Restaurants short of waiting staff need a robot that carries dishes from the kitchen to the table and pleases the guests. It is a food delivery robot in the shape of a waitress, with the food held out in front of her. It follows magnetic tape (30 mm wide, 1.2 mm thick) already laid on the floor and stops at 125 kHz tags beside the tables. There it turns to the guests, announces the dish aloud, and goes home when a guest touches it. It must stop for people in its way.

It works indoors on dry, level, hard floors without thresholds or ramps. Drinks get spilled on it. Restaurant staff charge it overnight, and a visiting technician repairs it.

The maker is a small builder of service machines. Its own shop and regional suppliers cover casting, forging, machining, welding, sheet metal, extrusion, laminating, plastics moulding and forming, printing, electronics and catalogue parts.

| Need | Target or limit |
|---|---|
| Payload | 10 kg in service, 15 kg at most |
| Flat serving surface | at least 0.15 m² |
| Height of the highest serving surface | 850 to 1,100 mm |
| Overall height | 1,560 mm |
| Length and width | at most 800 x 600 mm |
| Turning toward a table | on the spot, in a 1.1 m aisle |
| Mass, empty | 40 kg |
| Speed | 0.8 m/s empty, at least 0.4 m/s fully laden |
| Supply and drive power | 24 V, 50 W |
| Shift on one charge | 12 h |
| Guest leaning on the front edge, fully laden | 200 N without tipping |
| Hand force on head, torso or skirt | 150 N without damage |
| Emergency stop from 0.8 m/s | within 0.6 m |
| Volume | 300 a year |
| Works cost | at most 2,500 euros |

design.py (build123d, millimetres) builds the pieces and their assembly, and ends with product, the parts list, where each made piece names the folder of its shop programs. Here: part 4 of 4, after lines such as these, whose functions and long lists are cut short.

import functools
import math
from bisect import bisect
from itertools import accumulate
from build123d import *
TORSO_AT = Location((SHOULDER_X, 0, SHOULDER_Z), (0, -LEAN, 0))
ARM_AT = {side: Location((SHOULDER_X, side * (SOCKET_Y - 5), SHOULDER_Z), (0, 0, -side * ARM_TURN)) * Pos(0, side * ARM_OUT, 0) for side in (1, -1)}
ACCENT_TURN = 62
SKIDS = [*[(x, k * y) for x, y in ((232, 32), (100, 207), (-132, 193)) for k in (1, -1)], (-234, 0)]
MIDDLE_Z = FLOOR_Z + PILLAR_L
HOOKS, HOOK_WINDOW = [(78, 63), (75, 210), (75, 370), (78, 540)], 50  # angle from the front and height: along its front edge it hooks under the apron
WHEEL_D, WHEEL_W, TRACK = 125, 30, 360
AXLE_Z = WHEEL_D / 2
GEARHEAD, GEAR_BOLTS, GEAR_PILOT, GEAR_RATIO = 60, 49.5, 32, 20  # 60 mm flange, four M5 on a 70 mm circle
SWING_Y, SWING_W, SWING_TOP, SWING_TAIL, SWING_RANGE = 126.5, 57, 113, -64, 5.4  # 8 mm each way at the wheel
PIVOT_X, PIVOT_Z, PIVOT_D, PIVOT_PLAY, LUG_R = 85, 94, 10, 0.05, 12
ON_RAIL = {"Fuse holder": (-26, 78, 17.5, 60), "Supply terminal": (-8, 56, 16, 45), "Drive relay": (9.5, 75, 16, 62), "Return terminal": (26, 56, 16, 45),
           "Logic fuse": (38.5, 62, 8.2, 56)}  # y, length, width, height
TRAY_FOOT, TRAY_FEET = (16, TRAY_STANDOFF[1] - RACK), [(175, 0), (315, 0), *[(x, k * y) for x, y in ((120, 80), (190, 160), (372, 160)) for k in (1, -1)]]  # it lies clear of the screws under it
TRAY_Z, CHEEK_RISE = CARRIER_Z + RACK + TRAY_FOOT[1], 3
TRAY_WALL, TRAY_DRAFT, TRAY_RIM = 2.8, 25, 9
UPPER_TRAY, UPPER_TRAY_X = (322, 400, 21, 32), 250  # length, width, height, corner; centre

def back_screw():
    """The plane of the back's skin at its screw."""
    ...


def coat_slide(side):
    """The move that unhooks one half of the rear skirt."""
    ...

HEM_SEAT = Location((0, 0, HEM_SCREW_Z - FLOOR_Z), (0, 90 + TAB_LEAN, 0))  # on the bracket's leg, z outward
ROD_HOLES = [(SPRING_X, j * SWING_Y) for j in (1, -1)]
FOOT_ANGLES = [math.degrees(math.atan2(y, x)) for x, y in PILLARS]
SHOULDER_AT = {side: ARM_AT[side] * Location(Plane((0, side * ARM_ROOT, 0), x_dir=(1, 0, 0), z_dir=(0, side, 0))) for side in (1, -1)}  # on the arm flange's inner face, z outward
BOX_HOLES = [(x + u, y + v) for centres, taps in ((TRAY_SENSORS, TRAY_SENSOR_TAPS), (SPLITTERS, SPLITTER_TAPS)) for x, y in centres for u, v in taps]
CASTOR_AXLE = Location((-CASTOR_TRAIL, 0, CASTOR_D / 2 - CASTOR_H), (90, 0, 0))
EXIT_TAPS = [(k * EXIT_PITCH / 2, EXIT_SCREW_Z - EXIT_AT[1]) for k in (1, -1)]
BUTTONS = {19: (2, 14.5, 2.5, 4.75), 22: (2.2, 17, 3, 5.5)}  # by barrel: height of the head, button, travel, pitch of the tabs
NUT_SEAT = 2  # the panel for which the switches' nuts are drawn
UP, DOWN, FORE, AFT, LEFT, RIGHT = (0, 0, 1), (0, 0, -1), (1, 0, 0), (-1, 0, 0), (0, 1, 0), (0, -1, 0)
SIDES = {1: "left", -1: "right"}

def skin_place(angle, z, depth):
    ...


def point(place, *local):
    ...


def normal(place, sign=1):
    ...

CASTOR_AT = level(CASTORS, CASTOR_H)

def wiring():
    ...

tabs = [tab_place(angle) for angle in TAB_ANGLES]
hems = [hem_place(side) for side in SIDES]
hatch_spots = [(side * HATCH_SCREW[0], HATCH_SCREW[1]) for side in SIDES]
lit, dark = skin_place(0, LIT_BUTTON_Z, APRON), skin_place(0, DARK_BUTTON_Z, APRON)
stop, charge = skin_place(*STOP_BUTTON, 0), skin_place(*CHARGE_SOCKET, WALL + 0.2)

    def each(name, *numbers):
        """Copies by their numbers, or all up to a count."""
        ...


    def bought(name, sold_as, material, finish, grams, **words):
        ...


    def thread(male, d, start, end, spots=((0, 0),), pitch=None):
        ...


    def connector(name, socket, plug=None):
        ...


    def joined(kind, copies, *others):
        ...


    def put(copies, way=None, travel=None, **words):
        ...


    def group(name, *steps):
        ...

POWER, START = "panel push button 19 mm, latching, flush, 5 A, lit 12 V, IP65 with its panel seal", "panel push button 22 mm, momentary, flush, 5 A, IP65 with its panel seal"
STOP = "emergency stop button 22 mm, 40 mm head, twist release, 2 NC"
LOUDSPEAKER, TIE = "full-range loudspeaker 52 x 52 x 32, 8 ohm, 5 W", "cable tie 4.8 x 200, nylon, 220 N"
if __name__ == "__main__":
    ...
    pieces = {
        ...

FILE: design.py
        **bought("Speaker cone", LOUDSPEAKER, "paper", "black paper", 1.4, flexible=True), **bought("Speaker tags", LOUDSPEAKER, "tinned brass on fibre board", "tin", 0.4),
        **bought("Speaker membrane", "self-adhesive waterproof acoustic membrane 60 mm, ePTFE on a mesh, IP67", "fabric", "black fabric", 0.4, flexible=True),
        **bought("Microphone", "electret microphone capsule 9.7 mm in a rubber holder", "rubber", "black rubber", 1.5),
        **bought("Exit switch", "touch EXIT switch 86 x 50, lit, NPN open collector, 12 V 0.3 W", "acrylic", "#101a30 plastic", 70, threads=thread(False, 3, 0, 9, EXIT_TAPS)),
        **bought("Power button", POWER, "stainless steel 304", "stainless steel", 22, threads=thread(True, 19, 0, -16)), **bought("Power button cap", POWER, "stainless steel 304", "stainless steel", 3.6),
        **bought("Power button nut", POWER, "nickel brass", "nickel", 4.2, threads=thread(False, 19, -NUT_SEAT, -NUT_SEAT - 3)),
        **bought("Start button", START, "stainless steel 304", "black paint", 29, threads=thread(True, 22, 0, -16)), **bought("Start button cap", START, "stainless steel 304", "black paint", 4.8),
        **bought("Start button nut", START, "nickel brass", "nickel", 5, threads=thread(False, 22, -NUT_SEAT, -NUT_SEAT - 3)),
        **bought("Stop button", STOP, "pa6", "black plastic", 14, threads=thread(True, 22, -0.5, -13, pitch=1.5)), **bought("Stop button head", STOP, "pa6", "red plastic", 14),
        **bought("Stop button nut", STOP, "pa6", "grey plastic", 4, threads=thread(False, 22, -NUT_SEAT, -NUT_SEAT - 6, pitch=1.5)), **bought("Stop button contacts", STOP, "pa6", "grey plastic", 28),
        **connector("buttons", "Socket", "Plug"), **connector("upper", "Trunk socket", "Trunk plug"), **connector("rear", "Rear socket", "Rear plug"), **connector("charge", "Charge socket"),
        **bought("Scarf", "polyester neck scarf 500 x 500", "fabric", "#8c8c98 fabric", 25),
    }

    bodies = {"frame": []}
    joints, stops, couples, springs, drives = [], [], [], [], []
    # Screws that hold motors, wheels, spring rods, pillars, mast, waist, shoulders, hands and the side tabs' spacers go in with medium thread locker.
    # Those of the skids, and all that stand in the rack or its trays, have a nylon locking patch.
    joins = [
        *[[f"Battery tray stud-{k}", f"Battery tray-{(k + 1) // 2}", "press"] for k in range(1, 5)], *joined("press", each("Castor nut", 16) + each("Plate bush", 2), "Bottom plate-1"),
        *joined("press", each("Strap nut", 2) + each("Board standoff", 8), "Middle deck-1"),
        *joined("press", each("Board standoff", 9, 12) + each("Module nut", 8) + each("Rail nut", 2), "Top deck-1"),
        *joined("press", each("Carrier nut", 4) + each("Tray standoff", 4), "Tray carrier-1"), *joined("press", each("Neck nut", 2), "Neck nut plate-1"),
        *[[f"Rib nut-{k}", f"Rib lug-{(k + 1) // 2}", "press"] for k in range(1, 5)], ["Back nut-1", "Neck flange-1", "press"],
        *joined("clamp", [f"{name}-1" for name in ON_RAIL], "Rail-1"), *joined("tie", each("Cable tie", 3), "Mast-1"), ["Spine tie-1", "Spine-1", "tie"],
        *joined("snap", each("Grommet", 3), "Middle deck-1"), *joined("snap", each("Grommet", 4, 7), "Top deck-1"),
        ["Bar grommet-1", "Shoulder bar-1", "snap"], *joined("snap", each("Rack grommet", 2), "Rack-1"), ["Post bush-1", "Neck post-1", "press"], ["Battery pad-1", "Battery strap-1", "glue"],
        *joined("weld", ["Mast foot-1", "Mast flange-1", "Service panel-1"], "Mast-1"), *joined("weld", each("Mast gusset", 4), "Mast-1", "Mast foot-1"),  # MIG, in a jig
        ["Speaker plate-1", "Mast flange-1", "weld"], ["Dowel-1", "Mast flange-1", "press"],
        *joined("weld", ["Spine flange-1", "Shoulder bar-1", *each("Rib lug", 2)], "Spine-1"), *joined("weld", [*each("Shoulder plate", 2), "Neck post-1"], "Shoulder bar-1"), ["Neck flange-1", "Neck post-1", "weld"],
        # Methacrylate adhesive fixes each shell's own fittings; no shell is bonded to another, but for the halves of an arm.
        # The hatch opens on the breaker, the plugs and the stays' screws. After its stay's screw and its hem screw each half of the rear skirt, the right one first,
        # slides back off its hooks and comes away sideways. That bares batteries, fuses, boards, a drive, and the screws of the waist and the front tabs.
        # The back comes off after one screw, and bares the junction board and the screws of shoulders and neck; the chest goes with its ribs, and frees the skirt's front.
        ["Seam rib-1", "Skirt rear left-1", "glue"], *joined("glue", each("Skirt tab", 2) + each("Front stay", 2) + each("Sensor bezel", 2) + ["Speaker membrane-1"], "Skirt front-1"),
        *joined("glue", ["Waist rib-1", "Chest rib-1", *each("Side rib", 2), "Rib accent left-1", "Rib accent right-1"], "Chest-1"), *joined("glue", ["Microphone-1", "Back tongue-1"], "Back-1"),
        ["Neck nut plate-1", "Head-1", "glue"], *joined("glue", ["Visor tape-1"], "Head-1", "Visor-1"),  # the ring of tape seals the visor, and is cut with a thread to reach the eyes
        *joined("glue", each("Tray foot", len(TRAY_FEET)), "Tray carrier-1"), ["Lip pad-1", "Rack-1", "glue"], ["Lower tray-1", "Rack-1", "rests"]]
    drive_steps, hem_steps, arm_steps, coat_steps = [], [], [], []

    for n, (side, name) in enumerate(SIDES.items(), 1):
        out, inward, pair, arm = (0, side, 0), (0, -side, 0), (2 * n - 1, 2 * n), f"Swing arm {name}-1"
        gearmotor = [f"{part}-{n}" for part in ("Gearhead housing", "Motor stator", "Motor encoder")] + each("Gearhead bearing", *pair)
        motor_screws, axle, pivot = each("Motor screw", 4 * n - 3, 4 * n), [0, side * TRACK / 2, AXLE_Z], [PIVOT_X, side * SWING_Y, PIVOT_Z]
        bodies |= {f"{name} swing": [arm, *each("Pivot bush", *pair), *gearmotor, *motor_screws], f"{name} armature": [f"Motor armature-{n}"],
                   f"{name} wheel": [f"{part}-{n}" for part in ("Gearhead output", "Wheel key", "Wheel hub", "Tyre", "Wheel washer", "Wheel screw")]}
        joints += [{"name": f"{name} suspension", "type": "hinge", "on": "frame", "moves": f"{name} swing", "at": pivot, "axis": list(LEFT), "range": [-SWING_RANGE, SWING_RANGE]},
                   *[{"name": f"{name} {part}", "type": "hinge", "on": f"{name} swing", "moves": f"{name} {part}", "at": axle, "axis": list(LEFT)} for part in ("wheel", "armature")]]
        stops += [{"joint": f"{name} suspension", "at": k * SWING_RANGE, "between": [arm, f"{part}-{n}"]} for k, part in ((1, "Bump stop"), (-1, "Droop washer"))]
        couples.append({"follows": f"{name} armature", "drive": f"{name} wheel", "ratio": GEAR_RATIO, "between": [f"Motor armature-{n}", f"Gearhead output-{n}"], "unit": True})
        springs.append({"copy": f"Suspension spring-{n}", "from": [f"{name} swing", [*ROD_HOLES[n - 1], SWING_TOP]], "to": ["frame", [*ROD_HOLES[n - 1], MIDDLE_Z]]})
        drives.append({"joint": f"{name} wheel", "by": [f"Motor stator-{n}", f"Motor armature-{n}"], "rated": 1.5, "peak": 3, "speed": 900, "brake": False})
        stiffener, halves, coat = f"Arm stiffener {name}-1", [f"{name.title()} arm {half}-1" for half in ("inner", "outer")], f"Skirt rear {name}-1"
        hooks = each("Skirt hook", len(HOOKS) * (n - 1) + 1, len(HOOKS) * n)
        joins += [*joined("press", each("Pivot bush", *pair), arm), *joined("press", [f"Support nut-{n}", f"Support nut-{n + 2}"], f"Swing support-{n}"), [f"Bump stop-{n}", f"Spring rod-{n}", "press"],
                  *joined("snap", each("Circlip", *pair), f"Pivot pin-{n}"),
                  *joined("weld", [f"Arm flange-{n}", f"Hand pad-{n}"], stiffener), [f"Arm lug-{n}", f"Arm flange-{n}", "weld"], *joined("press", each("Dowel", 2 * n, 2 * n + 1), f"Shoulder plate-{n}"), *joined("press", each("Arm bush", *pair), stiffener),
                  [halves[0], f"Arm flange-{n}", "glue"], [*halves, "glue"], *joined("glue", halves, f"Hand pad-{n}"),
                  *joined("glue", [f"Skirt tab-{n + 2}", f"Rear stay-{n}", f"Hatch boss-{n}", *hooks], coat), [f"Stay nut-{n}", f"Front stay-{n}", "press"],
                  [f"Tab nut-{n}", f"Skirt tab-{n + 2}", "press"], [f"Hem nut-{n}", f"Hem bracket-{n}", "press"],
                  [f"Hatch insert-{n}", f"Hatch boss-{n}", "press"]]
        drive_steps += [
            group(f"{name} support", put(f"Swing support-{n}"), put([f"Support nut-{n}", f"Support nut-{n + 2}"], UP, 40)), put(f"@{name} support", UP, 60), put([f"Support screw-{n}", f"Support screw-{n + 2}"], DOWN, 80),
            group(f"{name} drive", put(arm), *[put(f"Pivot bush-{k}", path=[[0, way * side * 12, 0], [0, 0, -80]]) for k, way in zip(pair, (-1, 1))],
                  put([*gearmotor, f"Gearhead output-{n}", f"Motor armature-{n}"], inward, 120), put(motor_screws, out, 60), put(f"Wheel key-{n}", UP, 60),
                  put([f"Wheel hub-{n}", f"Tyre-{n}"], out, 60), put(f"Wheel washer-{n}", out, 20), put(f"Wheel screw-{n}", out, 20)),
            put(f"@{name} drive", UP, 200), put(f"Pivot pin-{n}", out, 160), put(f"Circlip-{pair[0]}", out, 100), put(f"Circlip-{pair[1]}", path=[[0, -side * 20, 0], [0, 0, 150]])]
        away, toward, hatch_way = normal(SHOULDER_AT[side]), normal(SHOULDER_AT[side], -1), normal(skin_place(*hatch_spots[n - 1], 0), -1)
        arm_steps += [
            group(f"{name} arm", put(stiffener), put(f"Arm flange-{n}", toward, 40), put(f"Arm lug-{n}", inward, 40), put(f"Hand pad-{n}", UP, 300),
                  put(f"Arm bush-{pair[0]}", toward, 30), put(f"Arm bush-{pair[1]}", list(Plane(ARM_AT[side]).x_dir), 30), put(halves[0], toward, 200), put(halves[1], away, 100)),
            put(f"@{name} arm", path=[[-20, 0, 0], [0, side * 200, 0]]), put(each("Shoulder screw", 4 * n - 3, 4 * n), AFT, 80)]
        hem_way = normal(hems[n - 1] * HEM_SEAT)
        hem_steps += [group(f"{name} hem", put(f"Hem bracket-{n}"), put(f"Hem nut-{n}", [-v for v in hem_way], 60)), put(f"@{name} hem", UP, 250), put(f"Tab screw-{n + 2}", UP, 250)]
        coat_steps += [
            group(f"{name} boss", put(f"Hatch boss-{n}"), put(f"Hatch insert-{n}", [-v for v in hatch_way], 20)),
            group(f"{name} tab", put(f"Skirt tab-{n + 2}"), put(f"Tab nut-{n}", UP, 60), *[put(f"{part}-{n}", DOWN, 30) for part in ("Tab spacer", "Tab washer", "Spacer screw")]),
            group(f"{name} coat", put(coat), put(f"@{name} tab", list(-Plane(tabs[n + 1]).x_dir), 300), put(f"Rear stay-{n}", inward, 200), put(f"@{name} boss", hatch_way, 250), put(hooks, inward, 250), *([
                put("Seam rib-1", inward, 30), put(["Stop button-1", "Stop button head-1"], normal(stop), 150), put("Stop button nut-1", normal(stop, -1), 300), put("Stop button contacts-1", normal(stop, -1), 300),
                put("Charge socket-1", normal(charge, -1), 350), put("Charge socket nut-1", normal(charge), 100)] if side > 0 else [])),
            put(f"@{name} coat", path=[list(coat_slide(side)), [0, side * 400, 0]]), put(f"Hem washer-{n}", hem_way, 30), put(f"Hem screw-{n}", hem_way, 30), put(f"Stay screw-{n}", AFT, 280)]

    for n, place in enumerate(CASTOR_AT, 1):
        bodies |= {f"castor fork {n}": [f"Castor fork-{n}"], f"castor wheel {n}": [f"Castor wheel-{n}"]}
        joints += [{"name": f"castor swivel {n}", "type": "hinge", "on": "frame", "moves": f"castor fork {n}", "at": point(place, 0, 0, 0), "axis": list(UP)},
                   {"name": f"castor wheel {n}", "type": "hinge", "on": f"castor fork {n}", "moves": f"castor wheel {n}", "at": point(place * CASTOR_AXLE, 0, 0, 0), "axis": list(LEFT)}]
    for name, part, place, travel in (("power", "Power button cap-1", lit, BUTTONS[19][2]), ("start", "Start button cap-1", dark, BUTTONS[22][2]), ("stop", "Stop button head-1", stop, 5)):
        bodies[f"{name} button"] = [part]
        joints.append({"name": f"{name} button", "type": "slide", "on": "frame", "moves": f"{name} button", "at": point(place, 0, 0, 0), "axis": normal(place, -1), "range": [0, travel]})

    panel_sockets = ["Socket", "Trunk socket", "Rear socket"]
    order = [
        put("Bottom plate-1"), put(each("Castor nut", 16) + each("Plate bush", 2), UP, 30),
        *[step for n in (1, 2) for step in (group(f"battery tray {n}", put(f"Battery tray-{n}"), put(each("Battery tray stud", 2 * n - 1, 2 * n), UP, 40)), put(f"@battery tray {n}", UP, 40))],
        put(each("Battery tray nut", 4), DOWN, 30), put(each("Antitip skid", len(SKIDS)), DOWN, 30), put(each("Skid screw", len(SKIDS)), UP, 50),
        *[put([f"Castor {part}-{n}" for part in ("plate", "fork", "wheel")], DOWN, 80) for n in range(1, 5)], put(each("Castor screw", 16), DOWN, 80),
        group("low sensor", put("Sensor bracket-1"), put("Low sensor-1", FORE, 30), put(each("Low sensor screw", 2), AFT, 50)), put("@low sensor", UP, 40), put(each("Bracket screw", 2), UP, 120),
        group("guide", put("Guide bracket-1"), put("Guide sensor-1", AFT, 30), put(each("Guide sensor screw", 2), FORE, 50)), put("@guide", DOWN, 80), put(each("Bracket screw", 3, 4), DOWN, 80),
        put(each("Reader spacer", 2), DOWN, 80), put("Tag reader-1", DOWN, 60), put(each("Reader screw", 2), DOWN, 90),
        *drive_steps, put(each("Pillar", 4), UP, 120), put(each("Pillar screw", 4), DOWN, 90), put(each("Pillar stud", 4), UP, 40), put(each("Battery", 2), UP, 150), put(each("Suspension spring", 2), UP, 150), *hem_steps,
        group("middle deck", put("Middle deck-1"), put(each("Strap nut", 2) + each("Board standoff", 8), DOWN, 20), put(each("Grommet", 3), UP, 30), put(each("Spring rod", 2), DOWN, 20),
              put(each("Rod screw", 2), UP, 30), put(each("Bump stop", 2), DOWN, 100), put(each("Driver board", 2), UP, 20), put(each("Board screw", 8), UP, 20)),
        put("@middle deck", UP, 160), put(each("Droop washer", 2), DOWN, 100), put(each("Rod screw", 3, 4), DOWN, 120),
        group("strap", put("Battery strap-1"), put("Battery pad-1", DOWN, 70)), put("@strap", UP, 70), put(each("Strap screw", 2), UP, 70), put(each("Pillar", 5, 8), UP, 70),
        group("top deck", put("Top deck-1"), put(each("Board standoff", 9, 12) + each("Module nut", 8) + each("Rail nut", 2), DOWN, 20), put(each("Grommet", 4, 7), UP, 30), put("Rail-1", UP, 20), put(each("Rail screw", 2), UP, 20),
              *[put(f"{name}-1", LEFT, 260) for name in ON_RAIL], put(["Main board-1", "Voice module-1", "Radio module-1", "Brake resistor-1"], UP, 80), put(each("Board screw", 9, 12) + each("Module screw", 6), UP, 90)),
        put("@top deck", UP, 30),
        group("mast", put("Mast foot-1"), put("Mast-1", UP, 20), *[put(f"Mast gusset-{k}", list(Vector(1, 0, 1).rotate(Axis.Z, angle)), 250) for k, angle in enumerate(FOOT_ANGLES, 1)],
              put("Service panel-1", AFT, 150), put("Mast flange-1", UP, 30), put("Speaker plate-1", FORE, 100), put("Dowel-1", UP, 30),
              put([f"{name}-1" for name in panel_sockets], FORE, 170), put([f"{name} nut-1" for name in panel_sockets], AFT, 130), put(each("Cable tie", 3), in_place="tied")),
        put("@mast", UP, 100), put(each("Mast screw", 4), UP, 720), put("Drip cover-1", path=[[0, 0, 20], [200, 0, 0]]), put(each("Cover screw", 2), UP, 100),
        group("spine", put("Spine flange-1"), put("Spine-1", UP, 20), put("Shoulder bar-1", UP, 20), put(each("Shoulder plate", 2), AFT, 30),
              put(each("Rib lug", 2), FORE, 100), put("Neck post-1", UP, 40), put("Neck flange-1", UP, 200), put(each("Rib nut", 4), path=[[0, 0, -5], [100, 0, 0]]), put(each("Dowel", 2, 5), AFT, 80),
              put("Back nut-1", path=[list(back_screw().z_dir * -5), [-60, 0, -60]]), put("Post bush-1", UP, 30), put("Bar grommet-1", AFT, 60)),
        put("@spine", UP, 50), put(each("Waist screw", 6), path=[[0, 0, -20], [0, 0, -20]]),
        put([f"Speaker{part}-1" for part in ("", " magnet", " cone", " tags")], FORE, 200), put(each("Speaker screw", 4), FORE, 200), put("Breaker-1", FORE, 300), put("Breaker nut-1", AFT, 260),
        *[group(f"stay {k}", put(f"Front stay-{k}"), put(f"Stay nut-{k}", FORE, 30)) for k in (1, 2)],
        group("apron", put("Skirt front-1"), *[put(part, AFT, 250) for k in (1, 2) for part in (f"Skirt tab-{k}", f"@stay {k}")], put(each("Sensor bezel", 2), FORE, 30), put("Speaker membrane-1", FORE, 200),
              *[step for name, place in (("Power", lit), ("Start", dark)) for step in (put([f"{name} button-1", f"{name} button cap-1"], normal(place), 220), put(f"{name} button nut-1", normal(place, -1), 200))]),
        put("@apron", FORE, 320), *[put(f"Tab screw-{n}", path=[[0, 0, 60], [-200, side * 60, 0], [0, side * 100, 0]]) for n, side in enumerate(SIDES, 1)], *arm_steps,
        put("Waist rib-1", FORE, 250), put(each("Rib screw", 2), UP, 60), put("Chest rib-1", FORE, 300), put(each("Rib screw", 3, 4), UP, 60),
        group("nut plate", put("Neck nut plate-1"), put(each("Neck nut", 2), UP, 10)), group("head", put("Head-1"), put("@nut plate", path=[[0, 0, 130], [150, 0, 0]])), put("@head", UP, 200),
        put(each("Neck screw", 2), DOWN, 40), put(each("Eye standoff", 2), FORE, 100), put("Eye board-1", FORE, 100), put(each("Eye screw", 2), FORE, 100), put("Visor tape-1", FORE, 100), put("Visor-1", FORE, 100),
        put(each("Junction standoff", 2), AFT, 100), put("Junction board-1", AFT, 100), put(each("Junction screw", 2), AFT, 100), put("Spine tie-1", in_place="tied"),
        group("chest", put("Chest-1"), *[put(f"Side rib-{n}", path=[[0, -side * 20, 0], [-60, 0, 0]]) for n, side in enumerate(SIDES, 1)],
              *[put(f"Rib accent {name}-1", list(Vector(FORE).rotate(Axis.Z, side * ACCENT_TURN)), 100) for side, name in SIDES.items()]), put("@chest", normal(TORSO_AT * Rot(0, 90, 0)), 400),
        group("back", put("Back-1"), put(["Microphone-1", "Back tongue-1"], FORE, 130)), put("@back", normal(TORSO_AT * Rot(0, -90, 0)), 250), put("Back screw-1", list(back_screw().z_dir), 400),
        *coat_steps, put(["Plug-1", "Trunk plug-1", "Rear plug-1"], AFT, 260),
        group("rack", put("Tray carrier-1"), *[put(each("Carrier nut", 2 * n - 1, 2 * n), path=[[0, -side * 10, 0], [0, 0, -30]]) for n, side in enumerate(SIDES, 1)], put(each("Tray standoff", 4), DOWN, 40),
              put(each("Tray sensor", 3) + each("Splitter box", 2), DOWN, 40), put(each("Sensor screw", len(BOX_HOLES)), UP, 40), put(each("Tray foot", len(TRAY_FEET)), UP, 30), put("Rack-1", DOWN, 60), put("Lip pad-1", FORE, 30),
              *[step for n, side in enumerate(SIDES, 1) for step in (put(each("Rack screw", 2 * n - 1, 2 * n), (0, side, 0), 20), put(f"Rack grommet-{n}", (0, side, 0), 30), put(f"Exit switch-{n}", (0, side, 0), 20),
                                                                     put(each("Exit screw", 2 * n - 1, 2 * n), path=[[0, -side * 60, 0], [250, 0, 0]]))]),
        put("@rack", FORE, 300), put(each("Hand washer", 4), UP, 60), put(each("Hand screw", 4), UP, 60), put("Upper tray-1", path=[[0, 0, 20], [400, 0, 0]]),
        put(each("Tray washer", 4), UP, 40), put(each("Tray screw", 4), UP, 40), put("Lower tray-1", path=[[0, 0, 20], [300, 0, 0]]),
        put("Hatch-1", AFT, 250), *[put(f"Hatch screw-{n}", normal(skin_place(*spot, 0)), 200) for n, spot in enumerate(hatch_spots, 1)], put("Scarf-1", in_place="tied")]

    product = {
        "name": "Waitress robot", "yearly": 300, "pieces": pieces, "bodies": bodies, "joins": joins, "joints": joints, "stops": stops, "couples": couples, "springs": springs, "drives": drives, "order": order,
        # Rails. 24 V (29.4 V on charge): two batteries in series, through the fuse (16 A) and the breaker behind the hatch (10 A), which isolates them, to the supply and return terminals.
        #   24 V drive, 6.4 A peak: through the drive relay to both driver boards (DRV8874, limited to 3.2 A), and from each by two cores to its motor (1.5 A rated).
        #   The stop button's first contact feeds a self-holding relay, and this the drive relay's coil: after a stop or a loss of power only the start button brings the drives back.
        #   Its second contact puts both drivers to sleep. The logic stays on, and reads the stop button and the drive rail, so it also finds a welded relay;
        #   the rail reaches it through 100k on each driver board, so no thin lead carries it. In service the drivers ramp the speed at 0.5 m/s2.
        #   The dropped relay lays the brake resistor across the drivers' supply, into which the motors then feed: laden, it stops from 0.8 m/s in some 0.45 m, at 1 m/s2 at most.
        #   It works on level floors, and has no holding brake.
        #   Obstacles: each of the four sensors sees 60 x 60 degrees, and is taught the robot's corridor up to 1 m. From 0.6 m ahead of the rack's lip their fields cover
        #   its whole width from the floor to over the trays, and the obstacle stop, at 1 m/s2, takes 0.4 m. Contact: each driver reports its motor's current, and 0.5 A (15 N) more than
        #   ramp and rolling ask stops both drives, so the robot pushes with 27 N at most, short of the 41 N at the rack that lift a castor.
        #   24 V logic, 0.5 A: from the supply terminal through its own fuse beside it (4 A), by 0.75 mm2 to a 10 A socket on the main board, and there through a 1.5 A fuse and the power button
        #   to the 12 V converter and the stop circuit, whose leads and 3 A contacts that fuse guards. The charge socket (2.5 A) joins between the two fuses, through a diode.
        #   12 V, 1 A, from the main board: guide sensor, obstacle sensors, exit switches, eye board, button lamp, voice module (which drives the speaker and hears the microphone).
        #   5 V, 0.5 A, from the 12 V rail: controller, both encoders, the drivers' logic, tag reader, radio.
        # Each encoder, driver input, sensor and module in the base has its own cable to the main board. Three multi-core cables climb the mast to the service panel,
        # whose plugs lead on to the front buttons (GX16-6), to stop button and charge socket (GX20-6), and by one trunk (GX16-8) up the back of the spine to the junction board.
        # Into that board plug the eyes, the microphone's screened lead and one lead for each arm, which is threaded on the bench; at the hand it plugs into a splitter box with the rack's own leads.
        # The tabs of the front buttons are covered with heat-shrink sleeve, and the main board lies under the drip cover.
        # Each lead ends in a terminal, or in a keyed plug that fits no socket of another kind; the sleeves, and the plugs on boards and splitter boxes, aren't drawn
        "cables": wiring(),
        "rolls": {"along": list(FORE), "wheels": [*[[f"{name} wheel", f"Tyre-{n}"] for n, name in enumerate(SIDES.values(), 1)], *[[f"castor wheel {n}", f"Castor wheel-{n}"] for n in range(1, 5)]]},
        "tools": [{"on": "Upper tray-1", "at": [UPPER_TRAY_X, 0, TRAY_Z + TRAY_WALL], "payload_kg": 10}],
        "carries": [{"on": ["Upper tray-1"], "newtons": 100}, {"on": ["Lower tray-1"], "newtons": 50}],
        "show": [{"move": {"power button": BUTTONS[19][2]}, "seconds": 0.3}, {"light": True, "seconds": 0.3}, {"move": {"start button": BUTTONS[22][2]}, "seconds": 0.3},
                 *[{"move": {"start button": 0, "roll": run, "left suspension": bump, "right suspension": bump}, "seconds": seconds} for run, bump, seconds in ((400, 0, 1.6), (450, 0.8, 0.2), (500, 0, 0.2), (900, 0, 1.6))],
                 {"move": {"roll": 820, **{f"castor swivel {n}": 180 for n in range(1, 5)}}, "seconds": 1.5}],
        # The 50 W are the drives' rating. Over a shift it takes some 20 W (7 for the electronics, 26 for the drives half of the time), so 12 hours use half of the batteries' 480 Wh.
        "spec": {"size": [None, None, 1560], "grams": 40000, "volts": 24, "watts": 50, "run_hours": 12},
    }
